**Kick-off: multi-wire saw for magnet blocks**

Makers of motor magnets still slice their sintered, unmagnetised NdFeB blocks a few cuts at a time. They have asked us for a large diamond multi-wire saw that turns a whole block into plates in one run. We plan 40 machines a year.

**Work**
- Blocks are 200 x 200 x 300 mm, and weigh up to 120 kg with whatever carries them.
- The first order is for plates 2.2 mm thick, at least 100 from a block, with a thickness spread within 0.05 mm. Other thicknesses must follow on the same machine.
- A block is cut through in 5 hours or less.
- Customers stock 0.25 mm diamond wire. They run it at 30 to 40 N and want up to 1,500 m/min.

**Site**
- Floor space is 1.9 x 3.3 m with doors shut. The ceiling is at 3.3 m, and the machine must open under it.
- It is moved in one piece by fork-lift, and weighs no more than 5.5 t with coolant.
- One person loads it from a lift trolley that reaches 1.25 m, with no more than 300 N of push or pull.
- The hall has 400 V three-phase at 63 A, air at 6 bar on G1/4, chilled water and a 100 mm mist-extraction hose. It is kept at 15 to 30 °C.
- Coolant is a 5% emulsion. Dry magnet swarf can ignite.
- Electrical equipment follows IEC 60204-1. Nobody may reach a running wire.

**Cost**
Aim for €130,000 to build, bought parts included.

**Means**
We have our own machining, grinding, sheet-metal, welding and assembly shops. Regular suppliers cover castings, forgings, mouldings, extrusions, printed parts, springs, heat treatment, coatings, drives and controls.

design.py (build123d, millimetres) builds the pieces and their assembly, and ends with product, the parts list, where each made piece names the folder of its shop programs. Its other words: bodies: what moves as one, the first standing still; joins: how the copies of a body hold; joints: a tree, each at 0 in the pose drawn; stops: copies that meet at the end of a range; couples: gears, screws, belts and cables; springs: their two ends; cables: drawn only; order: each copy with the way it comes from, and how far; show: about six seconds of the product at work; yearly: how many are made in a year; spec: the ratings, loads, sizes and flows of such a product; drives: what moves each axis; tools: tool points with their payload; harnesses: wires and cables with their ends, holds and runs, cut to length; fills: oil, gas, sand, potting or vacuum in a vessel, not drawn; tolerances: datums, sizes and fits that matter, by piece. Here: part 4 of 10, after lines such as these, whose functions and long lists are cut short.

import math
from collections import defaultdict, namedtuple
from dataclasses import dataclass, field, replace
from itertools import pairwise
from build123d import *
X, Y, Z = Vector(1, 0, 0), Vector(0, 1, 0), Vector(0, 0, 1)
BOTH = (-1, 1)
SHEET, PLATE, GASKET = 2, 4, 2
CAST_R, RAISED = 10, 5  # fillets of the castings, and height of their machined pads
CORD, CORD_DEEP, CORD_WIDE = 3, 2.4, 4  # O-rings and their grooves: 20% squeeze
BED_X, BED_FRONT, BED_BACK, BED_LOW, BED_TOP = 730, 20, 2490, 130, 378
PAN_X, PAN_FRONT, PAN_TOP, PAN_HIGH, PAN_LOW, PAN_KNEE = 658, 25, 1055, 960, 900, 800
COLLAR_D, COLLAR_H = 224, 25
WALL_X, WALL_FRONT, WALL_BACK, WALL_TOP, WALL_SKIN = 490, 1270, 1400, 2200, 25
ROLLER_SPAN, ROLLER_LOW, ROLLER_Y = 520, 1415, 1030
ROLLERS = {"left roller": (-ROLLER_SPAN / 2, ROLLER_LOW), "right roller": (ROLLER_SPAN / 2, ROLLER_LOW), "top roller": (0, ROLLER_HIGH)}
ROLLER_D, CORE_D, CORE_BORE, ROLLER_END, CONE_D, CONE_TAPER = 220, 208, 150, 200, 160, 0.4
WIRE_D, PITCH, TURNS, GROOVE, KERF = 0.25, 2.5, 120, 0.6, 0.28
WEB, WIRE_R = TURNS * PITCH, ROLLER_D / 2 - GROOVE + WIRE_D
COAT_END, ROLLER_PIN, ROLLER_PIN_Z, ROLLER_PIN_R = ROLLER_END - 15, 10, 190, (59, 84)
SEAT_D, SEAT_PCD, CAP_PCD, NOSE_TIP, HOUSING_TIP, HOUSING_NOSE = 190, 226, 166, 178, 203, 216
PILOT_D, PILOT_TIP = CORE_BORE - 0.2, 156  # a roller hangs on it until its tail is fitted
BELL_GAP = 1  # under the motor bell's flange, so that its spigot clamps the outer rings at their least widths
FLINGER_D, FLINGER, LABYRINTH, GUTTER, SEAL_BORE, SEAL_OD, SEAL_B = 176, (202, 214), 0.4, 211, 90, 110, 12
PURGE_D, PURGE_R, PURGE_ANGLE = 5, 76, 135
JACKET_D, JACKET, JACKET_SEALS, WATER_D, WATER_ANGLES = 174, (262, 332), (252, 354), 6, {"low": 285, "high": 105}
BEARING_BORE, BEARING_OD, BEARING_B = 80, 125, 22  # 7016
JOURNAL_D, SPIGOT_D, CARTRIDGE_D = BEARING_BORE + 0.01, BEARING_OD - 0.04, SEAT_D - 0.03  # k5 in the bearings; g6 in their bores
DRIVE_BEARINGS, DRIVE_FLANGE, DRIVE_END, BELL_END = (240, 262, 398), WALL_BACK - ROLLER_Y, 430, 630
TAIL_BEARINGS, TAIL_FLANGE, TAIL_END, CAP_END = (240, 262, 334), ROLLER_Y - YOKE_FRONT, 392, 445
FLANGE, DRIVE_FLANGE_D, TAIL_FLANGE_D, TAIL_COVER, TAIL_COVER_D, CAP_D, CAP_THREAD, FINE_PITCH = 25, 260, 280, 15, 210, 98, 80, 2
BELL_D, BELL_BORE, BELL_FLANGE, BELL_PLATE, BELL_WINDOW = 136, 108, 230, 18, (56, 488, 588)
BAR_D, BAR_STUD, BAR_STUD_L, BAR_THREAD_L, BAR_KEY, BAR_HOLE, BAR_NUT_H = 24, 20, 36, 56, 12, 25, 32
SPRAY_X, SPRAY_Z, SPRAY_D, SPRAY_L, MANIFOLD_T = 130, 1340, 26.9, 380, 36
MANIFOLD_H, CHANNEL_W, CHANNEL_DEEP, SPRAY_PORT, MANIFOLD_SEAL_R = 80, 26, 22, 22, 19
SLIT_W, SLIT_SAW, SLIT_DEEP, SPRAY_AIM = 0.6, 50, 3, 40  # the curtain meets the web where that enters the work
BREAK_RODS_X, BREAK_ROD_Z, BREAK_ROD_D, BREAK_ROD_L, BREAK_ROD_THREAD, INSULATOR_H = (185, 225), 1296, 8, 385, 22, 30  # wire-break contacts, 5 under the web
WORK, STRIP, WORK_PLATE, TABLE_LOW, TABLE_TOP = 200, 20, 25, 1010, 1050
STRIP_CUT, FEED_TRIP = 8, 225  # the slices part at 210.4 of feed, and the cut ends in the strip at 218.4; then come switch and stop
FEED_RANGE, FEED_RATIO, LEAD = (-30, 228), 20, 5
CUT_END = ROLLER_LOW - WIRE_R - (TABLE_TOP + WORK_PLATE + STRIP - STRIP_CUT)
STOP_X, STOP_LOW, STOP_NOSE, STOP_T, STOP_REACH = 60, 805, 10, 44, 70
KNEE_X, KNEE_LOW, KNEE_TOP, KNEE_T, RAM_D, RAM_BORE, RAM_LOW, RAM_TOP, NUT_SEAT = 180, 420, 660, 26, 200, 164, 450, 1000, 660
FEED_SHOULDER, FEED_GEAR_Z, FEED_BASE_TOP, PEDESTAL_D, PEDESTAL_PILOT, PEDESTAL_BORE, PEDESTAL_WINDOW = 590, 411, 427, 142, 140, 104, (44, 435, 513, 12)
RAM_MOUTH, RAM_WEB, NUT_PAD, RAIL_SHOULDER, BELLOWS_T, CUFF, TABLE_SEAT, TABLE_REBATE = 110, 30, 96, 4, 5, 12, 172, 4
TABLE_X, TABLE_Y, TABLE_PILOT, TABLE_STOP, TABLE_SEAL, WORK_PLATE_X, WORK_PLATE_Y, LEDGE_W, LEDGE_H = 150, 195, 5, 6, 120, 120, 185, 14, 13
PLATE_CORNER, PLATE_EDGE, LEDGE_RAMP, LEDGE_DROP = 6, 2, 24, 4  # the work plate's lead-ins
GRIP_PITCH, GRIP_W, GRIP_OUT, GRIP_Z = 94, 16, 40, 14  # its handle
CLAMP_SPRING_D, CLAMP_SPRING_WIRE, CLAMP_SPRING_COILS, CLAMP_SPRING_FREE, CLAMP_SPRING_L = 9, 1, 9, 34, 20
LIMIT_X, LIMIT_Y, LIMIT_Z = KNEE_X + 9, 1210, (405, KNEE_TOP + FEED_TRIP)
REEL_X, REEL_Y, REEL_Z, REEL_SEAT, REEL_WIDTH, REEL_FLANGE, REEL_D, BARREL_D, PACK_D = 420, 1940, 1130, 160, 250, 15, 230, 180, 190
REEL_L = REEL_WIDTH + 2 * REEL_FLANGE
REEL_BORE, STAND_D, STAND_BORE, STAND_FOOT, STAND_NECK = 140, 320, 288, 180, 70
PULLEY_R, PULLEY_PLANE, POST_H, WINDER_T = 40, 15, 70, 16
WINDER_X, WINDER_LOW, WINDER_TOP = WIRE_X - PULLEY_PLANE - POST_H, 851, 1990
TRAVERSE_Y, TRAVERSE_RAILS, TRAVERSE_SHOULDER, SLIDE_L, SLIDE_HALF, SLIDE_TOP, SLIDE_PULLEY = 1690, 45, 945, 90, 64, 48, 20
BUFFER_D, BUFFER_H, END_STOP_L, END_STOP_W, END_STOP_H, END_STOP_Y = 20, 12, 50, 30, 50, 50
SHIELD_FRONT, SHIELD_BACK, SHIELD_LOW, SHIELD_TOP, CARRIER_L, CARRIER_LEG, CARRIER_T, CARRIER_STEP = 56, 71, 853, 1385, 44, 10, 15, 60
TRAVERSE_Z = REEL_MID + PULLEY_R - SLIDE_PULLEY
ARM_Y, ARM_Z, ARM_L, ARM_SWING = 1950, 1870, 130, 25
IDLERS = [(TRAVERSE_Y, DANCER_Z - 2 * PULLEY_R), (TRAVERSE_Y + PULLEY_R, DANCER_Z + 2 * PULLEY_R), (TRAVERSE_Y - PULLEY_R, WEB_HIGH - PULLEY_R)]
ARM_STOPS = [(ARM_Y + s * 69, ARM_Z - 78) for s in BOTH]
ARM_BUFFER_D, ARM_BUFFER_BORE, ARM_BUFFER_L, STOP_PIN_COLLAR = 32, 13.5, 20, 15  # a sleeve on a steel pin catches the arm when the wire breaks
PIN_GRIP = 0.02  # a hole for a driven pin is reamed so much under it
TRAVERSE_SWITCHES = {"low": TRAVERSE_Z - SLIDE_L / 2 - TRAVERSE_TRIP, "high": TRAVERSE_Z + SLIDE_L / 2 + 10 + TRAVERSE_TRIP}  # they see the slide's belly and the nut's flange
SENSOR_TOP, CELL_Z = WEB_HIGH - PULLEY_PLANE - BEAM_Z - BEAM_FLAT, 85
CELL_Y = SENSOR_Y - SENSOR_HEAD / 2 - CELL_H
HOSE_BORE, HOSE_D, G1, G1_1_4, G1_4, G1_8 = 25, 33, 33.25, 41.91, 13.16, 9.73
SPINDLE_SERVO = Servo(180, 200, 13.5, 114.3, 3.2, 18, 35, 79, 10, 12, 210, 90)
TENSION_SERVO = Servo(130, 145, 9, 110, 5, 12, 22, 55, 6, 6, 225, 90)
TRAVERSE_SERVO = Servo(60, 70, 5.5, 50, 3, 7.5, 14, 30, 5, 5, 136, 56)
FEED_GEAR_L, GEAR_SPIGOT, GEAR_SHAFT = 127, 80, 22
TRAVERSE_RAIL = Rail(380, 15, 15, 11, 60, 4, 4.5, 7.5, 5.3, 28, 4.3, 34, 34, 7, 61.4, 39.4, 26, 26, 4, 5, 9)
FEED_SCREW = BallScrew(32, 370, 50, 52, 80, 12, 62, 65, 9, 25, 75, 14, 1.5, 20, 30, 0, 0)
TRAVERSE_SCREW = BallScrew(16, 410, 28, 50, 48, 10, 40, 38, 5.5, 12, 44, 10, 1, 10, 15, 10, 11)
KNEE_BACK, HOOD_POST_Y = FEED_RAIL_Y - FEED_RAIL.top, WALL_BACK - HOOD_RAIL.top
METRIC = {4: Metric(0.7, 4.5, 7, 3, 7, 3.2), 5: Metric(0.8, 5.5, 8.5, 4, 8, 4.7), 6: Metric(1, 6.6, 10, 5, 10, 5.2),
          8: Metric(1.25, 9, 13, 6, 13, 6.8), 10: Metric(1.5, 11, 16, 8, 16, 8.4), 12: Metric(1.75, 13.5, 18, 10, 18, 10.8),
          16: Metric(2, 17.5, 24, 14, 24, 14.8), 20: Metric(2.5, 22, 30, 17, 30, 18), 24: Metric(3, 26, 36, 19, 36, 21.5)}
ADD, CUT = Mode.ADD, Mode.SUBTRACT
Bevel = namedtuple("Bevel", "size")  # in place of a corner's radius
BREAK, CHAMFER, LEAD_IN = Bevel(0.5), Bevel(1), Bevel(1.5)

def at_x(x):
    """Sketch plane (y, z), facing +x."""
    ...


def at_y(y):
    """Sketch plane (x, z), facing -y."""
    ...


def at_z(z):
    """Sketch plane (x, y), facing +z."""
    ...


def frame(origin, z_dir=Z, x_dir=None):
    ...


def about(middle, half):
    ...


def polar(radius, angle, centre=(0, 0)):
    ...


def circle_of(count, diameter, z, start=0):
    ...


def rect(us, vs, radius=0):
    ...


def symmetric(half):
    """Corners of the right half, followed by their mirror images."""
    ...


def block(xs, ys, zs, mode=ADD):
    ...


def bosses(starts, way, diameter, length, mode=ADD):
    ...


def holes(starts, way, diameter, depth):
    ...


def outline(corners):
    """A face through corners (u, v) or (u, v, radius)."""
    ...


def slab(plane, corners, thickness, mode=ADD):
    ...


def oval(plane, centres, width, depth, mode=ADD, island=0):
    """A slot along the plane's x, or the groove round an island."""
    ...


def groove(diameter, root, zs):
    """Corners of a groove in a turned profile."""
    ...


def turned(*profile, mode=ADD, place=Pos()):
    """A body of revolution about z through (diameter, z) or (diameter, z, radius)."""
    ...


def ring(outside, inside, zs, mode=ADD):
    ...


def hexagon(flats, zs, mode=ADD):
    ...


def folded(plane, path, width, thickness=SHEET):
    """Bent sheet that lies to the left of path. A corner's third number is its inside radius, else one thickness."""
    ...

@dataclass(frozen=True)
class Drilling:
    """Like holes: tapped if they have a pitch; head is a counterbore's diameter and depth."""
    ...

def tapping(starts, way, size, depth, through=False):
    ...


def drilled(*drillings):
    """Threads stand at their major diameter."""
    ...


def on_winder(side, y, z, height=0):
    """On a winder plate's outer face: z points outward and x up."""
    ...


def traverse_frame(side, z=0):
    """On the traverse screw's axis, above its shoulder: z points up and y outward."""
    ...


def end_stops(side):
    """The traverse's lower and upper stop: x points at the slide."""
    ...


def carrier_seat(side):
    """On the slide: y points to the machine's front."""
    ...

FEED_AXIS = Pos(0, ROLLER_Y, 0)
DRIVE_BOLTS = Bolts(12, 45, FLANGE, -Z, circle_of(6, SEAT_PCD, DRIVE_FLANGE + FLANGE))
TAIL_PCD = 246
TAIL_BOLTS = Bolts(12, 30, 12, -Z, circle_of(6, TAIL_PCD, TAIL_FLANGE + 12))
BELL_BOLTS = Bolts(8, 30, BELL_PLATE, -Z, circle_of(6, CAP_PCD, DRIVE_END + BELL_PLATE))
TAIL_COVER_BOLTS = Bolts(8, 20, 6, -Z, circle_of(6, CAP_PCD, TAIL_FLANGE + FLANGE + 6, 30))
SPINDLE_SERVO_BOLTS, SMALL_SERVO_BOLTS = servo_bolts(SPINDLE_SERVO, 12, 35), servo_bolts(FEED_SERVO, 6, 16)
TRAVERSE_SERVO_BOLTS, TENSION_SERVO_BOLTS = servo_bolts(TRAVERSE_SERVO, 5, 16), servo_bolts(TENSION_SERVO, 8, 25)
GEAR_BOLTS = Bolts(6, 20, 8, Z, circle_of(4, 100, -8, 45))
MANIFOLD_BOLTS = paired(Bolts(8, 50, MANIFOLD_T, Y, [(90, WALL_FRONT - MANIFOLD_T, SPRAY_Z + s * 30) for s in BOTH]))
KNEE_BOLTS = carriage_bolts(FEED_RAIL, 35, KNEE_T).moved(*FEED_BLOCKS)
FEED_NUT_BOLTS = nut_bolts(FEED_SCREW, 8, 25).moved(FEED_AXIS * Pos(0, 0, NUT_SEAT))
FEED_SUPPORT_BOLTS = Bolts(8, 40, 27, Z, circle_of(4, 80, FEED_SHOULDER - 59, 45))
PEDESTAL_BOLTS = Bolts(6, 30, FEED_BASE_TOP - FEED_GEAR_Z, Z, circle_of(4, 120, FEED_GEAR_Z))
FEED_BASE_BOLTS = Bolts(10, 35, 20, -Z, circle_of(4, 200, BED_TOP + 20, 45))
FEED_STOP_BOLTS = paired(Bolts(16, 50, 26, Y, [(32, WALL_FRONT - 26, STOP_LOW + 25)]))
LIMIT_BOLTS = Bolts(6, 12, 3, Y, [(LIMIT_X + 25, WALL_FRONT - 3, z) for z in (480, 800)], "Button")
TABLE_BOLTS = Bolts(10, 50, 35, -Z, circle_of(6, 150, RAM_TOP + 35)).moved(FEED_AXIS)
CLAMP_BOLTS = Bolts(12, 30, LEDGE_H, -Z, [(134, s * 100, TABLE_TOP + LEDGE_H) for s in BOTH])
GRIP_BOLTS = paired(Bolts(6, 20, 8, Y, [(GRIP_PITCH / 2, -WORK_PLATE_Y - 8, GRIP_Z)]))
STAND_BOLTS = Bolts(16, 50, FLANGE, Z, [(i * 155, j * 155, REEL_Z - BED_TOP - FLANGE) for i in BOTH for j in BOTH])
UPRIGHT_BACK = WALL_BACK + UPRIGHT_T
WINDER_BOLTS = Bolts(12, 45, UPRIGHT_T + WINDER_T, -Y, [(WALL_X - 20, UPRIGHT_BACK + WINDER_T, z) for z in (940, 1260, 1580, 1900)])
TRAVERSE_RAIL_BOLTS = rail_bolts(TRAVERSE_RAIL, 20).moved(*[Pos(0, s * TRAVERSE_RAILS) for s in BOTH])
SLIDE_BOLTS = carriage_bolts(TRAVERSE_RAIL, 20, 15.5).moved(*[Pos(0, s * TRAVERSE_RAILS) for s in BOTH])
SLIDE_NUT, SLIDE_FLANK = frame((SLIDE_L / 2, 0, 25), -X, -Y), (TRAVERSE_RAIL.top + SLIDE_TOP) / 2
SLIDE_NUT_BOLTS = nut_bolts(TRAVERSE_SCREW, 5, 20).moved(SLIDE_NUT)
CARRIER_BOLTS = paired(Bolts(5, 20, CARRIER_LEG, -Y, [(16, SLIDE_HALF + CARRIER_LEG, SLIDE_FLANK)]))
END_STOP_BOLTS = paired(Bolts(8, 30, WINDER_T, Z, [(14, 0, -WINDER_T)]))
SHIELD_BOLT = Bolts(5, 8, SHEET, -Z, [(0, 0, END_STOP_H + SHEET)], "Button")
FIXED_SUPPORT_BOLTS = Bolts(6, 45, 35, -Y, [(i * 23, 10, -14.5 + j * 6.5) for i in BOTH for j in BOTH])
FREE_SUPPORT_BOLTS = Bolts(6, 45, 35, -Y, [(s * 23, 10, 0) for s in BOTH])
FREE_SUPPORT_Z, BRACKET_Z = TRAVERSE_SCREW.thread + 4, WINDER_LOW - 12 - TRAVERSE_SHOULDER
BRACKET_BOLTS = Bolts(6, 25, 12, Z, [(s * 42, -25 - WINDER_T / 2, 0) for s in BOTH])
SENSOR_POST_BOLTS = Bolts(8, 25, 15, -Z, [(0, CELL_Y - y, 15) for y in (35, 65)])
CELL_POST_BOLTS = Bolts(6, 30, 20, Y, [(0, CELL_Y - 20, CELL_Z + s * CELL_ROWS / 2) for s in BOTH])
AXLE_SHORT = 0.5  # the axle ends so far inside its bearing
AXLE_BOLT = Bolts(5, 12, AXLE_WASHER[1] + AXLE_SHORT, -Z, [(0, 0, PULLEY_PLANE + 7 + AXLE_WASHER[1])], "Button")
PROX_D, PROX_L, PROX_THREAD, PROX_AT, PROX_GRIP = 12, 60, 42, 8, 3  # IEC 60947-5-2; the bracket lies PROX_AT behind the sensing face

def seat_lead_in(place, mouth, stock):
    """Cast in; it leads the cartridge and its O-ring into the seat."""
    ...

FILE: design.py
def cone(z):
    """Diameter and place on the cone of the spindle noses."""
    return CONE_D + (z - ROLLER_END) * CONE_TAPER, z


CONE_ROOT = ROLLER_END - (CONE_D - CORE_BORE) / CONE_TAPER
PIN_SLOT = (ROLLER_PIN + 0.2, ROLLER_PIN_R[1] + 5, ROLLER_PIN_Z - 7, 4.5)  # width, outer end, floor, corners


def pin_slot():
    """Takes the driving pin of the spindle's nose."""
    width, end, floor, radius = PIN_SLOT
    slab(at_z(floor), rect((CORE_BORE / 2 - width, end), about(0, width / 2), radius), ROLLER_END, CUT)


def make_roller_core():
    with BuildPart() as core:
        turned((CORE_BORE, -CONE_ROOT), (CONE_D, -ROLLER_END), (CORE_D, -ROLLER_END, LEAD_IN), (CORE_D, ROLLER_END, LEAD_IN), (CONE_D, ROLLER_END), (CORE_BORE, CONE_ROOT))
        pin_slot()
    return core.part


def make_roller_coat():
    grooves = [corner for k in range(TURNS + 1) for z in [k * PITCH - WEB / 2] for corner in ((ROLLER_D, z - GROOVE), (ROLLER_D - 2 * GROOVE, z), (ROLLER_D, z + GROOVE))]
    with BuildPart() as coat:
        turned((CORE_D, -COAT_END), (ROLLER_D, -COAT_END), *grooves, (ROLLER_D, COAT_END), (CORE_D, COAT_END))
    return coat.part


def make_wire_web():
    """One wire, wound round the three rollers; it steps to the next groove on the right-hand span. Its section is square."""
    left, right, top = ROLLERS.values()
    inner, outer = about(WIRE_R, WIRE_D / 2)
    with BuildSketch(at_y(ROLLER_Y + WEB / 2 + WIRE_D / 2)) as wrap:
        with BuildLine():
            for r in (inner, outer):
                for centre, start in ((top, 30), (left, 150), (right, 270)):
                    CenterArc(centre, r, start, 120)
                Line(polar(r, 150, top), polar(r, 150, left))
                Line(polar(r, 270, left), polar(r, 270, right))
            for centre in (top, right):
                Line(polar(inner, 30, centre), polar(outer, 30, centre))
        make_face()
    (x0, z0), (x1, z1) = polar(WIRE_R, 30, right), polar(WIRE_R, 30, top)
    span = Vector(x1 - x0, -PITCH, z1 - z0)
    with BuildPart() as turn:
        extrude(wrap.sketch, WIRE_D, dir=-Y)
        extrude(min(turn.faces(), key=lambda face: (face.center() - (x0, ROLLER_Y + WEB / 2, z0)).length), span.length, dir=span.normalized())
    with BuildPart() as web:
        with Locations([(0, -k * PITCH, 0) for k in range(TURNS)]):
            add(turn.part, clean=False)
    return web.part


def make_break_rod():
    """Two lie side by side under the web, on each side of the cut; a broken wire falls across them."""
    with BuildPart() as rod:
        turned((0, 0), (BREAK_ROD_D, 0, BREAK), (BREAK_ROD_D, BREAK_ROD_L, BREAK), (0, BREAK_ROD_L))
    return rod.part


SHOULDER, UNDERCUT, SHAFT_NECK = DRIVE_BEARINGS[0], 3, 60
SEAL_LAND, THROAT = (FLINGER[1] + UNDERCUT, SHOULDER - 3), (SEAL_BORE + 3, SHOULDER - 5)
ROLLER_PIN_HOLE = Drilling([(ROLLER_PIN_R[1], 0, ROLLER_PIN_Z)], -X, ROLLER_PIN - PIN_GRIP, ROLLER_PIN_R[1] - ROLLER_PIN_R[0], reamed=True)
BAR_SEAT, PILOT_BAR_SEAT = (tapping([(0, 0, z)], Z, BAR_STUD, BAR_STUD_L + 4) for z in (NOSE_TIP, PILOT_TIP))


def lock_thread(bearings):
    """From the relief under the last bearing to the end of the M80 x 2."""
    return bearings[2] + BEARING_B + 3, bearings[2] + BEARING_B + 20


def spindle(bearings):
    """Cone, flinger, seal land, journal and lock thread; each ground face ends in an undercut."""
    start, end = lock_thread(bearings)
    return [(*cone(NOSE_TIP), CHAMFER), cone(FLINGER[0]), (FLINGER_D, FLINGER[0], BREAK), (FLINGER_D, FLINGER[1], BREAK),
            *groove(SEAL_BORE, SEAL_BORE - 1, (FLINGER[1], SEAL_LAND[0]))[1:], (SEAL_BORE, SEAL_LAND[1]), (SEAL_BORE - 2, SHOULDER),
            *groove(JOURNAL_D, BEARING_BORE - 1, (SHOULDER, SHOULDER + UNDERCUT))[1:], (JOURNAL_D, start - 5), *groove(BEARING_BORE, BEARING_BORE - 3, (start - 5, start))[1:],
            (BEARING_BORE, end, LEAD_IN), (SHAFT_NECK, end, 2)]


MOTOR_END = [(SHAFT_NECK, 480, CHAMFER), (SPINDLE_SERVO.shaft, 480, 2), (SPINDLE_SERVO.shaft, 524, CHAMFER), (0, 524)]


def make_drive_shaft():
    """Its cone runs out in a pilot, which fits the roller's bore so closely that the roller cannot tip off."""
    with BuildPart() as shaft:
        turned((0, PILOT_TIP), (PILOT_D, PILOT_TIP, Bevel(2)), cone(ROLLER_END - (CONE_D - PILOT_D) / CONE_TAPER), *spindle(DRIVE_BEARINGS)[1:], *MOTOR_END)
        drilled(PILOT_BAR_SEAT, ROLLER_PIN_HOLE)
    return shaft.part


def make_reel_shaft():
    with BuildPart() as shaft:
        turned((0, NOSE_TIP), *spindle(DRIVE_BEARINGS), *MOTOR_END)
        drilled(BAR_SEAT, ROLLER_PIN_HOLE)
    return shaft.part


def make_tail_shaft():
    with BuildPart() as shaft:
        turned((BAR_HOLE, NOSE_TIP), *spindle(TAIL_BEARINGS), (SHAFT_NECK, TAIL_END, CHAMFER), (BAR_HOLE, TAIL_END))
    return shaft.part


def housing_nose(shoulder):
    """From the bearings' shoulder past the seal's seat to the lip, which closes round the flinger and has a gutter for what that throws off."""
    lip, seal = FLINGER_D + 2 * LABYRINTH, HOUSING_NOSE + SEAL_B
    return [*groove(BEARING_OD, BEARING_OD + 1, (shoulder + UNDERCUT, shoulder))[:3], (116, shoulder), (116, THROAT[1]), THROAT, (THROAT[0], seal), (SEAL_OD, seal), (SEAL_OD, HOUSING_NOSE, CHAMFER),
            (lip, HOUSING_NOSE), *groove(lip, lip + 4, about(GUTTER, -3)), (lip, HOUSING_TIP, BREAK), (SEAT_D - 3, HOUSING_TIP), (CARTRIDGE_D, HOUSING_TIP + 5)]


def rim_port(flange, diameter, angle, thread, bore):
    """From the flange's rim inward, as far as the ways that run along the housing."""
    port, inward = [(*polar(diameter / 2, angle), flange + FLANGE / 2)], Vector(*polar(-1, angle))
    return [Drilling(port, inward, bore, diameter / 2 - PURGE_R + 3), tapping(port, inward, thread, 12)]


def purge_way(flange, diameter):
    """Air goes from a port in the flange's rim to the room behind the flinger, and leaves by the lip's gap and the gutter's drain."""
    return [Drilling([(*polar(PURGE_R, PURGE_ANGLE), HOUSING_NOSE)], Z, 2 * PURGE_D, flange + FLANGE / 2 + 4 - HOUSING_NOSE), *rim_port(flange, diameter, PURGE_ANGLE, 6, PURGE_D),
            Drilling([(0, -SEAT_D / 2, GUTTER)], Y, PURGE_D, 6, True)]


def water_way(angle):
    """Slants from the jacket's end under the rear O-ring to its port, so that it needs no plug."""
    start, end = Vector(*polar((JACKET_D + SEAT_D) / 4, angle), JACKET[1]), Vector(*polar(PURGE_R, angle), DRIVE_FLANGE + FLANGE / 2)
    way = (end - start).normalized()
    return [Drilling([start - way], way, WATER_D, math.ceil((end - start).length) + 1), *rim_port(DRIVE_FLANGE, DRIVE_FLANGE_D, angle, G1_8, WATER_D + 2)]


DRIVE_PURGE, TAIL_PURGE = purge_way(DRIVE_FLANGE, DRIVE_FLANGE_D), purge_way(TAIL_FLANGE, TAIL_FLANGE_D)
WATER_WAYS = {name: water_way(angle) for name, angle in WATER_ANGLES.items()}
TAIL_FACE = TAIL_FLANGE + FLANGE
CAP_SEAT = TAIL_FACE + TAIL_COVER
COVER_SEAL_Z = TAIL_FACE - 9
DRIVE_HOUSING_HOLES = [DRIVE_BOLTS.clearances(), replace(BELL_BOLTS, grip=BELL_PLATE + BELL_GAP).threads()]
TAIL_HOUSING_HOLES = [TAIL_BOLTS.clearances(FLANGE - TAIL_BOLTS.grip), TAIL_COVER_BOLTS.threads(), tapping(circle_of(2, TAIL_PCD, TAIL_FACE, 30), -Z, 12, FLANGE, True)]  # the last jack it out of its seat
TAIL_EYE = tapping([(0, TAIL_FLANGE_D / 2, TAIL_FLANGE + FLANGE / 2)], -Y, 10, 18)
TAIL_COVER_HOLES = TAIL_COVER_BOLTS.clearances(TAIL_COVER - TAIL_COVER_BOLTS.grip)


def fixed_housing(*grooves):
    turned(*housing_nose(SHOULDER), *grooves, *groove(CARTRIDGE_D, SEAT_D - 1, (DRIVE_FLANGE - UNDERCUT, DRIVE_FLANGE))[:3], (DRIVE_FLANGE_D, DRIVE_FLANGE, CHAMFER),
           (DRIVE_FLANGE_D, DRIVE_FLANGE + FLANGE, CHAMFER), (SEAT_D, DRIVE_FLANGE + FLANGE, 2), (SEAT_D, DRIVE_END - BELL_GAP, CHAMFER), (BEARING_OD, DRIVE_END - BELL_GAP, LEAD_IN))
    drilled(*DRIVE_HOUSING_HOLES)


def make_drive_housing():
    """Its bearings set the place of the web: tempered water runs round them, in a jacket that the wall's seat closes."""
    front, rear = (groove(CARTRIDGE_D, SEAT_D - 2 * CORD_DEEP, about(z, CORD_WIDE / 2)) for z in JACKET_SEALS)
    with BuildPart() as housing:
        fixed_housing(*front, *groove(CARTRIDGE_D, JACKET_D, JACKET), *rear)
        drilled(*DRIVE_PURGE, *WATER_WAYS["low"], *WATER_WAYS["high"])
    return housing.part


GUTTER_DRAINS = [Drilling([(0, s * SEAT_D / 2, HOUSING_NOSE - 2)], Y * -s, PURGE_D, 12) for s in BOTH]


def make_reel_housing():
    """It stands nose up under the turntable's overhang, and its gutter drains at the floor. The reels are lightly loaded: no jacket."""
    with BuildPart() as housing:
        fixed_housing()
        drilled(*GUTTER_DRAINS)
    return housing.part


def make_tail_housing():
    """Its bearings float 1 each way, so that the draw bar can seat the cones."""
    with BuildPart() as housing:
        turned(*housing_nose(SHOULDER - 1), *groove(CARTRIDGE_D, SEAT_D - 1, (TAIL_FLANGE - UNDERCUT, TAIL_FLANGE))[:3], (TAIL_FLANGE_D, TAIL_FLANGE, CHAMFER),
               (TAIL_FLANGE_D, TAIL_FACE, Bevel(2)), (BEARING_OD, TAIL_FACE, LEAD_IN))
        drilled(*TAIL_HOUSING_HOLES, *TAIL_PURGE, TAIL_EYE)
    return housing.part


def make_spacer(kind, bearings):
    """Inner and outer one are ground together; the bearings' own offset gives the preload."""
    outside, inside = (94, BEARING_BORE + 0.1) if kind == "inner" else (BEARING_OD - 0.1, 108)
    with BuildPart() as spacer:
        turned(*rect((inside, outside), (bearings[1] + BEARING_B, bearings[2]), BREAK))
    return spacer.part


BELL_NOSE, BELL_PILOT = DRIVE_BEARINGS[2] + BEARING_B, BELL_END - 8
BELL_WAIST = [(150, DRIVE_END + BELL_PLATE + 6), (BELL_D, DRIVE_END + BELL_PLATE + 13, CAST_R), (BELL_D, BELL_END - BELL_PLATE - 9, CAST_R), (BELL_FLANGE, BELL_END - BELL_PLATE)]
BELL_THREADS = SPINDLE_SERVO_BOLTS.moved(frame((0, 0, BELL_END), -Z, -X)).threads(through=BELL_PLATE + 5)


def bell_windows():
    """For the coupling's screws; cast with draft."""
    width, *zs = BELL_WINDOW
    for s in BOTH:
        loft([at_x(s * x) * outline(rect(about(0, width / 2 + more), (zs[0] - more, zs[1] + more), 14 + more)) for x, more in ((40, 0), (BELL_D / 2 + 2, 2))], mode=CUT)


def make_motor_bell():
    """Clamps the outer rings, and carries the servo round the coupling."""
    back = DRIVE_END + BELL_PLATE
    with BuildPart() as bell:
        turned((116, BELL_NOSE), (SPIGOT_D, BELL_NOSE, BREAK), (SPIGOT_D, DRIVE_END), (SEAT_D, DRIVE_END, CHAMFER), (SEAT_D, back), (BELL_WAIST[0][0], back), *BELL_WAIST,
               (BELL_FLANGE, BELL_END, CHAMFER), (SPINDLE_SERVO.spigot, BELL_END, BREAK), (SPINDLE_SERVO.spigot, BELL_PILOT), (BELL_BORE, BELL_PILOT), (BELL_BORE, back), (116, back))
        bell_windows()
        drilled(BELL_BOLTS.clearances(), BELL_THREADS)
    return bell.part


def make_tail_cover():
    rings, recess, seal = TAIL_BEARINGS[2] + BEARING_B + 1, TAIL_FACE + 3, CAP_THREAD + 2 * CORD_WIDE
    with BuildPart() as cover:
        turned((110, rings, BREAK), (SPIGOT_D, rings, BREAK), *groove(SPIGOT_D, BEARING_OD - 2 * CORD_DEEP, about(COVER_SEAL_Z, CORD_WIDE / 2)), (SPIGOT_D, TAIL_FACE), (TAIL_COVER_D, TAIL_FACE, BREAK),
               (TAIL_COVER_D, CAP_SEAT, Bevel(2)), (seal, CAP_SEAT), (seal, CAP_SEAT - CORD_DEEP), (CAP_THREAD, CAP_SEAT - CORD_DEEP), (CAP_THREAD, recess), (110, recess))
        drilled(TAIL_COVER_HOLES)
    return cover.part


CAP_SCREW, CAP_FLOOR = (CAP_SEAT - 12, CAP_SEAT - 4), CAP_END - 5
CAP_HOLES = [Drilling([(0, s * CAP_D / 2, CAP_SEAT + 14)], Y * -s, 6, 6) for s in BOTH]  # for a pin spanner


def make_tail_cap():
    """Screws into the cover (M80 x 2), over the draw bar's nut."""
    bore = SHAFT_NECK + 8
    with BuildPart() as cap:
        turned((bore, CAP_SCREW[0], BREAK), (CAP_THREAD, CAP_SCREW[0], LEAD_IN), *groove(CAP_THREAD, CAP_THREAD - 3, (CAP_SCREW[1], CAP_SEAT))[:3], (CAP_D, CAP_SEAT, BREAK),
               (CAP_D, CAP_END, 5), (0, CAP_END), (0, CAP_FLOOR), (bore, CAP_FLOOR, 1))
        drilled(*CAP_HOLES)
    return cap.part


DRAW_BAR, REEL_BAR = PILOT_TIP + CAP_END - 8, NOSE_TIP - REEL_SEAT + REEL_L + 60
BAR_RELIEF, BAR_PILOT = 5, (BAR_KEY + 0.3, BAR_KEY + 4)


def make_bar(length):
    """A tie rod: its M20 stud screws into the spindle up to the shoulder at z = 0; the M24 at its far end has a hexagon socket."""
    with BuildPart() as bar:
        turned((0, -BAR_STUD_L), (BAR_STUD, -BAR_STUD_L, Bevel(2)), *groove(BAR_STUD, BAR_STUD - 3.6, (-BAR_RELIEF, 0))[:3], (BAR_D, 0), (BAR_D, length, Bevel(2)), (0, length))
        holes([(0, 0, length)], -Z, *BAR_PILOT)
        hexagon(BAR_KEY, (length - BAR_KEY, length), CUT)
    return bar.part


MANIFOLD_BACK = Plane((0, WALL_FRONT, SPRAY_Z), X, -Y)
MANIFOLD_HOLES = [Drilling([(s * SPRAY_X, WALL_FRONT - MANIFOLD_T, SPRAY_Z) for s in BOTH], Y, SPRAY_PORT, MANIFOLD_T - CHANNEL_DEEP, True), MANIFOLD_BOLTS.clearances()]


def make_spray_manifold():
    """The channel in its back is closed by the wall, inside an O-ring."""
    with BuildPart() as manifold:
        slab(MANIFOLD_BACK, rect(about(0, SPRAY_X + 28), about(0, MANIFOLD_H / 2), 16), MANIFOLD_T)
        oval(MANIFOLD_BACK, 2 * SPRAY_X, CHANNEL_W, CHANNEL_DEEP, CUT)
        oval(MANIFOLD_BACK, 2 * SPRAY_X, 2 * MANIFOLD_SEAL_R + CORD_WIDE, CORD_DEEP, CUT, island=2 * MANIFOLD_SEAL_R - CORD_WIDE)
        drilled(*MANIFOLD_HOLES)
    return manifold.part


SLIT_AXIS, SLIT_MIDDLE = SLIT_DEEP - (SPRAY_D + SLIT_SAW) / 2, WALL_FRONT - MANIFOLD_T - ROLLER_Y


def make_spray_bar():
    """One sawn slit lays an unbroken curtain over the whole web, whatever its pitch."""
    with BuildPart() as bar:
        ring(SPRAY_D, SPRAY_D - 2 * SHEET, (0, SPRAY_L))
        oval(Plane((-SLIT_W / 2, SLIT_AXIS, SLIT_MIDDLE), Z, X), WEB, SLIT_SAW, SLIT_W, CUT)
    return bar.part


def make_spray_cap():
    with BuildPart() as cap:
        ring(SPRAY_D, 0, (SPRAY_L, SPRAY_L + SHEET))
    return cap.part


# ---------------------------------------------------------------- Feed
KNEE_PADS = [sorted((s * (RAM_D / 2 + 2), s * KNEE_X)) for s in BOTH]
KNEE_HOLES = [Drilling(KNEE_BOLTS.along(KNEE_T), -Y, METRIC[KNEE_BOLTS.size].clear, KNEE_T, True), FEED_NUT_BOLTS.threads(), TABLE_BOLTS.threads()]


def knee_casting(stock=0):
    """A hollow ram on a back plate; the screw and its pedestal stand inside it."""
    nut, mouth, web, top = FEED_SCREW.nut_d - 2 * stock, RAM_MOUTH - 2 * stock, NUT_SEAT + RAISED, RAM_TOP + stock
    plate = KNEE_BACK - KNEE_T + RAISED
    block(about(0, KNEE_X), (plate, KNEE_BACK + stock), (KNEE_LOW, KNEE_TOP))
    for xs in KNEE_PADS:
        block(xs, (KNEE_BACK - KNEE_T - stock, plate), (KNEE_LOW, KNEE_TOP))
    slab(at_z(RAM_LOW), symmetric([(70, ROLLER_Y), (70, plate, CAST_R), (81, plate), (81, KNEE_BACK)]), KNEE_TOP - RAM_LOW)
    slab(at_z(RAM_LOW), rect(about(0, 50), (ROLLER_Y + 20, plate), CAST_R), KNEE_TOP - RAM_LOW, CUT)
    bosses([(0, ROLLER_Y, RAM_LOW)], Z, RAM_D, top - RAM_LOW)
    turned((0, RAM_LOW), (RAM_BORE, RAM_LOW), (RAM_BORE, web, CAST_R), (NUT_PAD, web), (NUT_PAD, NUT_SEAT - stock), (nut, NUT_SEAT - stock), (nut, NUT_SEAT + RAM_WEB),
           (RAM_BORE, NUT_SEAT + RAM_WEB, CAST_R), (RAM_BORE, RAM_TOP - RAM_WEB, CAST_R), (mouth, RAM_TOP - RAM_WEB), (mouth, top), (0, top), mode=CUT, place=FEED_AXIS)
    holes([(*polar(RAM_D / 2, -27, (0, ROLLER_Y)), NUT_SEAT - 28)], Vector(*polar(-1, -27)), 70, 40)  # hand hole, for the nut's oil line


def make_knee():
    with BuildPart() as knee:
        knee_casting()
        drilled(*KNEE_HOLES)
    return knee.part


FEED_BASE_PILOT = FEED_BASE_TOP + 5
FEED_BASE_HOLES = [Drilling(FEED_BASE_BOLTS.along(FEED_BASE_BOLTS.grip), Z, METRIC[FEED_BASE_BOLTS.size].clear, FEED_BASE_BOLTS.grip, True), PEDESTAL_BOLTS.clearances(),
                   GEAR_BOLTS.moved(Pos(0, 0, FEED_GEAR_Z)).threads(through=FEED_BASE_TOP - FEED_GEAR_Z)]


def make_feed_base():
    """The gearbox hangs in it; the rim on its top centres the pedestal."""
    flange = BED_TOP + FEED_BASE_BOLTS.grip
    with BuildPart() as base:
        turned((134, BED_TOP, CHAMFER), (230, BED_TOP, CHAMFER), (230, flange, CHAMFER), (156, flange, 2), (156, FEED_BASE_PILOT, CHAMFER), (PEDESTAL_PILOT, FEED_BASE_PILOT, BREAK),
               (PEDESTAL_PILOT, FEED_BASE_TOP), (GEAR_SPIGOT, FEED_BASE_TOP), (GEAR_SPIGOT, FEED_GEAR_Z, CHAMFER), (134, FEED_GEAR_Z, 1))
        drilled(*FEED_BASE_HOLES)
    return base.part


PEDESTAL_TURN = Rot(0, 0, 45)
PEDESTAL_HOLES = [PEDESTAL_BOLTS.moved(PEDESTAL_TURN.inverse()).threads(), tapping(FEED_SUPPORT_BOLTS.moved(PEDESTAL_TURN.inverse()).along(FEED_SUPPORT_BOLTS.grip + 22), -Z, 8, 22, True)]


def make_feed_pedestal():
    seat, spigot, shoulder, (width, *zs, radius) = FEED_SHOULDER - 32, PEDESTAL_PILOT - 0.1, FEED_BASE_PILOT + 0.5, PEDESTAL_WINDOW
    with BuildPart() as pedestal:
        turned((PEDESTAL_BORE, FEED_BASE_TOP, BREAK), (spigot, FEED_BASE_TOP, CHAMFER), (spigot, shoulder), (PEDESTAL_D, shoulder + 1), (PEDESTAL_D, seat + 22, CHAMFER),
               (63, seat + 22, CHAMFER), (63, seat, CHAMFER), (PEDESTAL_BORE, seat, 1))  # 63: pilot of the FK25
        slab(at_y(0), rect(about(0, width / 2), zs, radius), PEDESTAL_D, CUT)  # window for the coupling's screws
        drilled(*PEDESTAL_HOLES)
    return pedestal.part


FEED_STOP_HOLES, STOP_FACE = FEED_STOP_BOLTS.clearances(STOP_T - FEED_STOP_BOLTS.grip), KNEE_TOP + FEED_RANGE[1]


def make_feed_stop():
    """The knee passes before its foot and meets its nose; the screws lie far below the heel, so that they are not prised."""
    heel, nose, foot = STOP_FACE + STOP_NOSE, WALL_FRONT - STOP_REACH, WALL_FRONT - STOP_T
    with BuildPart() as stop:
        slab(at_x(-STOP_X), [(WALL_FRONT, STOP_LOW), (WALL_FRONT, heel), (nose, heel), (nose, STOP_FACE), (foot, STOP_FACE), (foot, STOP_LOW)], 2 * STOP_X)
        drilled(FEED_STOP_HOLES)
    return stop.part


def make_limit_bracket():
    with BuildPart() as bracket:
        folded(at_z(LIMIT_Z[0] - 18), [(LIMIT_X + 40, WALL_FRONT), (LIMIT_X, WALL_FRONT), (LIMIT_X, LIMIT_Y - 18)], LIMIT_Z[1] - LIMIT_Z[0] + 30, 3)
        holes([(LIMIT_X, LIMIT_Y, z) for z in LIMIT_Z], X, 12.5, 3)
        for seat in LIMIT_BOLTS.seats:  # slots, to set the switching point
            oval(Plane(seat, Z, Y), 6, METRIC[LIMIT_BOLTS.size].clear, LIMIT_BOLTS.grip, CUT)
    return bracket.part


CLAMPS = [FEED_AXIS, FEED_AXIS * Rot(0, 0, 180)]


TABLE_HOLES = [TABLE_BOLTS.clearances(TABLE_TOP - RAM_TOP - TABLE_BOLTS.grip), CLAMP_BOLTS.moved(*CLAMPS).threads()]


def make_table():
    """A pilot centres it on the ram, inside an O-ring, and a rebate nips the bellows' flange; the work plate is pushed against the ledge at its back."""
    with BuildPart() as table:
        slab(at_z(TABLE_LOW), rect(about(0, TABLE_X), about(ROLLER_Y, TABLE_Y), 8), TABLE_TOP + TABLE_STOP - TABLE_LOW)
        block(about(0, TABLE_X), (ROLLER_Y - TABLE_Y, ROLLER_Y + WORK_PLATE_Y), (TABLE_TOP, TABLE_TOP + TABLE_STOP), CUT)
        turned((0, RAM_TOP - TABLE_PILOT), (RAM_MOUTH - 0.06, RAM_TOP - TABLE_PILOT), (RAM_MOUTH - 0.06, RAM_TOP), (TABLE_SEAL, RAM_TOP), (TABLE_SEAL, RAM_TOP + CORD_DEEP),
               (TABLE_SEAL + 2 * CORD_WIDE, RAM_TOP + CORD_DEEP), (TABLE_SEAL + 2 * CORD_WIDE, RAM_TOP), (TABLE_SEAT, RAM_TOP), (TABLE_SEAT, RAM_TOP + TABLE_REBATE),
               (COLLAR_D, RAM_TOP + TABLE_REBATE), (COLLAR_D, TABLE_LOW), (0, TABLE_LOW), place=FEED_AXIS)
        drilled(*TABLE_HOLES)
    return table.part


LEDGE_PROFILE = [(-WORK_PLATE_Y, LEDGE_H), (WORK_PLATE_Y - LEDGE_RAMP, LEDGE_H), (WORK_PLATE_Y, LEDGE_H - LEDGE_DROP)]


def make_work_plate():
    """It is pushed from a lift trolley over the rim, down the loading way and under the lifted clamps, and drawn out by its handle."""
    with BuildPart() as plate:
        slab(at_z(0), symmetric([(WORK_PLATE_X, -WORK_PLATE_Y, Bevel(PLATE_CORNER)), (WORK_PLATE_X, WORK_PLATE_Y, Bevel(PLATE_CORNER))]), WORK_PLATE)
        for s in BOTH:
            slab(at_x(s * (WORK_PLATE_X - LEDGE_W / 2) - LEDGE_W / 2), [*LEDGE_PROFILE, (WORK_PLATE_Y, WORK_PLATE), (-WORK_PLATE_Y, WORK_PLATE)], LEDGE_W, CUT)
            slab(at_x(-WORK_PLATE_X), [(s * (WORK_PLATE_Y - PLATE_EDGE), 0), (s * WORK_PLATE_Y, 0), (s * WORK_PLATE_Y, PLATE_EDGE)], 2 * WORK_PLATE_X, CUT)
        GRIP_BOLTS.tap()
    return plate.part


def make_plate_handle():
    face, (inner, outer) = -WORK_PLATE_Y, about(GRIP_PITCH / 2, GRIP_W / 2)
    with BuildPart() as handle:
        slab(at_z(GRIP_Z - GRIP_W / 2), symmetric([(outer, face - GRIP_OUT, 16), (outer, face), (inner, face), (inner, face - GRIP_OUT + 10, 8)]), GRIP_W)
        GRIP_BOLTS.clear(counterbore=GRIP_OUT)
    return handle.part


CLAMP_NOSE, CLAMP_THROAT, CLAMP_HEEL, CLAMP_LIFT = WORK_PLATE_X - LEDGE_W + 2, WORK_PLATE_X + 1, TABLE_X - 6, 1
CLAMP_POCKETS = Drilling([(x, y / 2, TABLE_TOP) for x, y, _ in CLAMP_BOLTS.seats], Z, CLAMP_SPRING_D + 0.5, CLAMP_SPRING_L)

def make_work_clamp():
    """Its heel stands on the table and its nose on the work plate's ledge. Two springs lift it level against its screws' heads; four turns clear the plate as that leaves the ramp."""
    section = [(CLAMP_HEEL, 0), (TABLE_X, 0), (TABLE_X, WORK_PLATE), (CLAMP_NOSE, WORK_PLATE), (CLAMP_NOSE, LEDGE_H), (CLAMP_THROAT, LEDGE_H), (CLAMP_THROAT, CLAMP_LIFT), (CLAMP_HEEL, CLAMP_LIFT)]
    with BuildPart() as clamp:
        slab(at_y(130), [(x, TABLE_TOP + z) for x, z in section], 260)
        drilled(CLAMP_BOLTS.clearances(WORK_PLATE - LEDGE_H), CLAMP_POCKETS)
    return clamp.part


def make_magnet_block():
    """The work on its strip, as sliced; even at the feed's stop the wire stays in the strip."""
    top, floor = STRIP + WORK, STRIP - STRIP_CUT - math.ceil(FEED_RANGE[1] - CUT_END)
    kerfs = [corner for k in range(TURNS) for y in [WEB / 2 - k * PITCH] for corner in ((y + KERF / 2, top), (y + KERF / 2, floor), (y - KERF / 2, floor), (y - KERF / 2, top))]
    front, back = about(PITCH / 2, WEB / 2)
    with BuildPart() as work:
        slab(at_x(-WORK / 2), [(front, 0), (back, 0), (back, top), *kerfs, (front, top)], WORK)
    return work.part


BELLOWS_L = RAM_TOP - PAN_LOW - SHEET


def make_ram_bellows():
    """Its cuff is clipped on the pan's collar; its other end is vulcanised to a flange that lies on the ram."""
    inside = [(COLLAR_D, 0), *[(COLLAR_D + 64 * (k % 2), CUFF + (BELLOWS_L - CUFF - BELLOWS_T) * k / 16) for k in range(17)], (COLLAR_D, BELLOWS_L)]
    with BuildPart() as bellows:
        turned(*inside, *[(diameter + 2 * BELLOWS_T, z) for diameter, z in reversed(inside)])
    return bellows.part


# ---------------------------------------------------------------- Reels, traverses, tension arms and pulleys
STAND_LOW = REEL_Z - BED_TOP
STAND_HOLES = [DRIVE_BOLTS.threads(), Drilling(STAND_BOLTS.along(FLANGE), -Z, METRIC[STAND_BOLTS.size].clear, FLANGE, True)]


def stand_casting(stock=0):
    """Drawn along the reel's cartridge: z points down to the bed."""
    top, foot, seat, pad = DRIVE_FLANGE - STAND_NECK, STAND_LOW - FLANGE + RAISED, SEAT_D - 2 * stock, DRIVE_FLANGE_D + 4
    slab(at_z(foot), rect(about(0, STAND_FOOT), about(0, STAND_FOOT), 25), STAND_LOW + stock - foot)
    bosses([(x, y, foot) for x, y, _ in STAND_BOLTS.seats], -Z, 40, RAISED + stock)
    turned((0, top), (270, top, RAISED), (270, top + 35, CAST_R), (STAND_D, top + 35, 12), (STAND_D, foot, CAST_R), (STAND_D + 24, foot), (STAND_D + 24, STAND_LOW), (0, STAND_LOW))
    turned((0, top), (seat, top), (seat, DRIVE_FLANGE + stock), (pad, DRIVE_FLANGE + stock), (pad, DRIVE_FLANGE - CAST_R), (STAND_BORE, DRIVE_FLANGE - CAST_R, 8),
           (STAND_BORE, STAND_LOW + stock), (0, STAND_LOW + stock), mode=CUT)
    seat_lead_in(Pos(), DRIVE_FLANGE, stock)
    slab(at_x(-STAND_FOOT), rect(about(0, 75), (430, 660), 40), 2 * STAND_FOOT, CUT)  # hand and sling holes


def make_reel_stand():
    with BuildPart() as stand:
        stand_casting()
        drilled(*STAND_HOLES)
    return stand.part


def make_turntable():
    with BuildPart() as turntable:
        turned(cone(ROLLER_END), (200, ROLLER_END), (REEL_D, CONE_ROOT), (REEL_D, REEL_SEAT, CHAMFER), (REEL_BORE - 0.1, REEL_SEAT), (REEL_BORE - 0.1, REEL_SEAT - 5),
               (REEL_BORE - 6, REEL_SEAT - 15), (BAR_HOLE, REEL_SEAT - 15), (BAR_HOLE, CONE_ROOT), (*cone(CONE_ROOT), 1))
        pin_slot()
    return turntable.part


def make_reel():
    end = [(REEL_BORE, 0, LEAD_IN), (REEL_D, 0, CHAMFER), (REEL_D, REEL_FLANGE), (BARREL_D, REEL_FLANGE)]
    with BuildPart() as reel:
        turned(*end, *[(diameter, REEL_L - z, *edge) for diameter, z, *edge in reversed(end)])
    return reel.part


def make_reel_cap():
    with BuildPart() as cap:
        turned((BAR_HOLE, -10), (REEL_BORE - 4, -10), (REEL_BORE - 0.1, -4), (REEL_BORE - 0.1, 0), (170, 0, BREAK), (170, 8), (70, 15), (BAR_HOLE, 15))
    return cap.part


WINDER_HOLES = [tapping([(WINDER_X, y, z) for y, z in IDLERS + ARM_STOPS], -X, 12, WINDER_T, True),
                Drilling(END_STOP_BOLTS.moved(*end_stops(1)).along(WINDER_T), -X, METRIC[END_STOP_BOLTS.size].clear, WINDER_T, True),
                Drilling([(WINDER_X, TRAVERSE_Y, z) for z in TRAVERSE_SWITCHES.values()], -X, PROX_D, WINDER_T, True, 1), BRACKET_BOLTS.moved(traverse_frame(1, BRACKET_Z)).threads(),
                *[bolts.threads(through=WINDER_T) for bolts in (TENSION_SERVO_BOLTS.moved(on_winder(1, ARM_Y, ARM_Z, -WINDER_T)), TRAVERSE_RAIL_BOLTS.moved(on_winder(1, TRAVERSE_Y, TRAVERSE_Z)),
                                                                FIXED_SUPPORT_BOLTS.moved(traverse_frame(1)), FREE_SUPPORT_BOLTS.moved(traverse_frame(1, FREE_SUPPORT_Z)))]]


def winder_blank(stock=0):
    front, leg, side = UPRIGHT_BACK + WINDER_T, TRAVERSE_Y + 68, at_x(WINDER_X - WINDER_T - stock)
    slab(side, [(front, WINDER_LOW - stock), (leg, WINDER_LOW - stock), (leg, 1600, 60), (ARM_Y + 85, 1750, 40), (ARM_Y + 85, WINDER_TOP, 40), (front, WINDER_TOP)], WINDER_T + 2 * stock)
    for z in (1120, 1620):
        slab(side, rect((front + 50, front + 150), about(z, 170), 40), WINDER_T + 2 * stock, CUT)
    holes([(WINDER_X + stock, ARM_Y, ARM_Z)], -X, TENSION_SERVO.spigot - 2 * stock, WINDER_T + 2 * stock)


def make_winder_plate():
    """Drawn as the right one; all its holes go through, so that it serves on the left too."""
    with BuildPart() as plate:
        winder_blank()
        drilled(*WINDER_HOLES)
    return plate.part


def make_winder_foot():
    with BuildPart() as foot:
        block((WINDER_X - WINDER_T - 6, WALL_X + 5), (UPRIGHT_BACK, UPRIGHT_BACK + WINDER_T), (WINDER_LOW, WINDER_TOP))
        WINDER_BOLTS.clear()
    return foot.part


SLIDE_BELLY, NUT_ROOM = 25, 42
SLIDE_HOLES, SLIDE_FLANK_HOLES = SLIDE_BOLTS.clearances(SLIDE_TOP - TRAVERSE_RAIL.top - SLIDE_BOLTS.grip), [CARRIER_BOLTS.moved(carrier_seat(s)).threads() for s in BOTH]
SLIDE_BORES = [Drilling([SLIDE_NUT.position], -X, TRAVERSE_SCREW.d + 2, SLIDE_L, True), SLIDE_NUT_BOLTS.threads()]


def make_traverse_slide():
    """Both flanks are tapped for the pulley's carrier, so that it serves on either side."""
    with BuildPart() as slide:
        slab(at_x(-SLIDE_L / 2), symmetric([(SLIDE_BELLY, 5), (SLIDE_BELLY, TRAVERSE_RAIL.top), (SLIDE_HALF, TRAVERSE_RAIL.top), (SLIDE_HALF, SLIDE_TOP)]), SLIDE_L)
        holes([SLIDE_NUT.position], -X, TRAVERSE_SCREW.nut_d, NUT_ROOM)
        drilled(SLIDE_HOLES, *SLIDE_BORES, *SLIDE_FLANK_HOLES)
    return slide.part


def make_pulley_carrier():
    """It reaches round the shield's front edge, on the side away from the reel; its step lies on the slide."""
    out, under = SLIDE_HALF + CARRIER_LEG, POST_H - CARRIER_T
    with BuildPart() as carrier:
        slab(at_x(-CARRIER_L / 2), [(SLIDE_HALF, 30), (out, 30), (out, POST_H), (-12, POST_H), (-12, under), (CARRIER_STEP, under), (CARRIER_STEP, SLIDE_TOP), (SLIDE_HALF, SLIDE_TOP)], CARRIER_L)
        drilled(CARRIER_BOLTS.clearances(), CARRIER_AXLE)
    return carrier.part


CARRIER_AXLE, BUFFER_SEAT = tapping([(0, 0, POST_H)], -Z, 8, CARRIER_T, True), (END_STOP_L / 2, 0, SLIDE_FLANK)
END_STOP_HOLES = [END_STOP_BOLTS.threads(), SHIELD_BOLT.threads(), tapping([BUFFER_SEAT], -X, 6, 12)]


def make_end_stop():
    """Carries a buffer, and one end of the shield."""
    with BuildPart() as stop:
        block(about(0, END_STOP_L / 2), about(0, END_STOP_W / 2), (0, END_STOP_H))
        drilled(*END_STOP_HOLES)
    return stop.part


def make_traverse_shield(side):
    """Keeps what reel and pulleys throw off from screw and rails: shut outward, toward the reel and on top."""
    face, front, back, bend = WINDER_X + END_STOP_H + SHEET, TRAVERSE_Y - SHIELD_FRONT, TRAVERSE_Y + SHIELD_BACK, 2 * SHEET
    with BuildPart() as shield:
        folded(at_z(SHIELD_LOW), [(face, front), (face, back), (WINDER_X - 8, back)], SHIELD_TOP - bend - SHIELD_LOW)
        folded(at_y(back - bend), [(face, SHIELD_LOW), (face, SHIELD_TOP), (WINDER_X + 0.5, SHIELD_TOP)], back - bend - front)
        SHIELD_BOLT.moved(*end_stops(1)).clear()
        if side < 0:
            mirror(about=Plane.YZ, mode=Mode.REPLACE)
    return shield.part


def make_traverse_bracket():
    with BuildPart() as bracket:
        slab(at_z(0), rect(about(0, 52), (-25 - WINDER_T, 34), 4), BRACKET_BOLTS.grip)
        Hole(TRAVERSE_SERVO.spigot / 2)
        BRACKET_BOLTS.clear()
        TRAVERSE_SERVO_BOLTS.tap(through=BRACKET_BOLTS.grip)
    return bracket.part


ARM_HUB, ARM_EYE, ARM_LOW, ARM_WEB, ARM_KEYWAY = 44, 22, 2, (18, 32), (TENSION_SERVO.key, TENSION_SERVO.shaft / 2 + 2.8)  # keyway to DIN 6885
ARM_SET_SCREW = tapping([(-ARM_HUB / 2, 0, 12)], X, 6, 13, True)
AXLE_STUD, AXLE_SEAT = 12, 10  # js5, a light push fit in the 3200, whose turning outer ring is the tight one
HUB_D, TYRE_D, TYRE_ROOT, POST_FLATS, AXLE_FLATS = 68, 86, 2 * (PULLEY_R - WIRE_D), 24, 13
HUB_HOLES = Drilling(circle_of(8, 52, 6), -Z, 10, 12, True)  # lighten the pulley


def axle_seat(at):
    return tapping([at], -Z, 8, AXLE_STUD + 3)


def stud(size, length):
    """Corners of a threaded end that hangs from a shoulder at z = 0, with its relief."""
    pitch = METRIC[size].pitch
    return [(0, -length), (size, -length, Bevel(0.8 * pitch)), *groove(size, size - 1.6 * pitch, (-2 * pitch, 0))[:3]]


def make_tension_arm():
    """Keyed straight on its motor's shaft, so that no gear's friction or backlash reaches the wire. z = 0 is the winder plate's face."""
    flank = math.degrees(math.acos((ARM_HUB - ARM_EYE) / 2 / ARM_L))
    with BuildPart() as arm:
        with BuildSketch(at_z(ARM_WEB[0])):
            with BuildLine():
                hub, eye = CenterArc((0, 0), ARM_HUB / 2, flank, 360 - 2 * flank), CenterArc((ARM_L, 0), ARM_EYE / 2, -flank, 2 * flank)
                Line(hub @ 1, eye @ 0)
                Line(eye @ 1, hub @ 0)
            make_face()
            with Locations((ARM_L / 2, 0)):
                SlotOverall(70, 14, mode=CUT)
        extrude(amount=ARM_WEB[1] - ARM_WEB[0])
        ring(ARM_HUB, 0, (ARM_LOW, ARM_WEB[0]))
        bosses([(ARM_L, 0, ARM_WEB[1])], Z, ARM_EYE, POST_H - ARM_WEB[1])
        ring(TENSION_SERVO.shaft, 0, (ARM_LOW, ARM_WEB[1]), CUT)
        block((0, ARM_KEYWAY[1]), about(0, ARM_KEYWAY[0] / 2), (ARM_LOW, ARM_WEB[1]), CUT)
        drilled(ARM_SET_SCREW, axle_seat((ARM_L, 0, POST_H)))
    return arm.part


def make_pulley_post():
    with BuildPart() as post:
        hexagon(POST_FLATS, (0, POST_H))
        turned(*stud(12, WINDER_T - 1), (0, 0))
        drilled(axle_seat((0, 0, POST_H)))
    return post.part


def make_arm_stop_pin():
    seat, tip = ARM_BUFFER_BORE - 0.1, STOP_PIN_COLLAR + ARM_BUFFER_L
    with BuildPart() as pin:
        hexagon(POST_FLATS, (0, STOP_PIN_COLLAR))
        turned(*stud(12, WINDER_T - 1), (seat, 0), (seat, tip, CHAMFER), (0, tip))
    return pin.part


def make_pulley_axle():
    """The screw's washer clamps the bearing's inner ring against the collar."""
    collar, end = PULLEY_PLANE - 7, PULLEY_PLANE + 7 - AXLE_SHORT
    with BuildPart() as axle:
        hexagon(AXLE_FLATS, (0, collar))
        turned(*stud(8, AXLE_STUD), (AXLE_SEAT, 0), *groove(AXLE_SEAT, 9.6, (collar, collar + 1.5)), (AXLE_SEAT, end, BREAK), (0, end))
        AXLE_BOLT.tap()
    return axle.part


def make_pulley_hub():
    """z = 0 is the wire's plane."""
    with BuildPart() as hub:
        turned((26, -9), (38, -9, BREAK), (38, -6, 1), (HUB_D, -6, BREAK), (HUB_D, 6, BREAK), (40, 6), (38, 7), (29.98, 7, BREAK), *groove(29.98, 30.6, (-5.5, -7))[:3], (26, -7))
        drilled(HUB_HOLES)
    return hub.part


def make_pulley_tyre():
    bore, flank = HUB_D + 0.04, (TYRE_D - TYRE_ROOT) / 2
    with BuildPart() as tyre:
        turned((bore, -6), (TYRE_D, -6), (TYRE_D, -flank), (TYRE_ROOT, 0), (TYRE_D, flank), (TYRE_D, 6), (bore, 6))
    return tyre.part


def make_sensor_post():
    with BuildPart() as post:
        slab(at_x(-16), [(CELL_Y - 80, 0), (CELL_Y, 0), (CELL_Y, CELL_Z + 17), (CELL_Y - 20, CELL_Z + 17), (CELL_Y - 20, 15, 6), (CELL_Y - 80, 15)], 32)
        SENSOR_POST_BOLTS.clear()
        CELL_POST_BOLTS.clear()
    return post.part
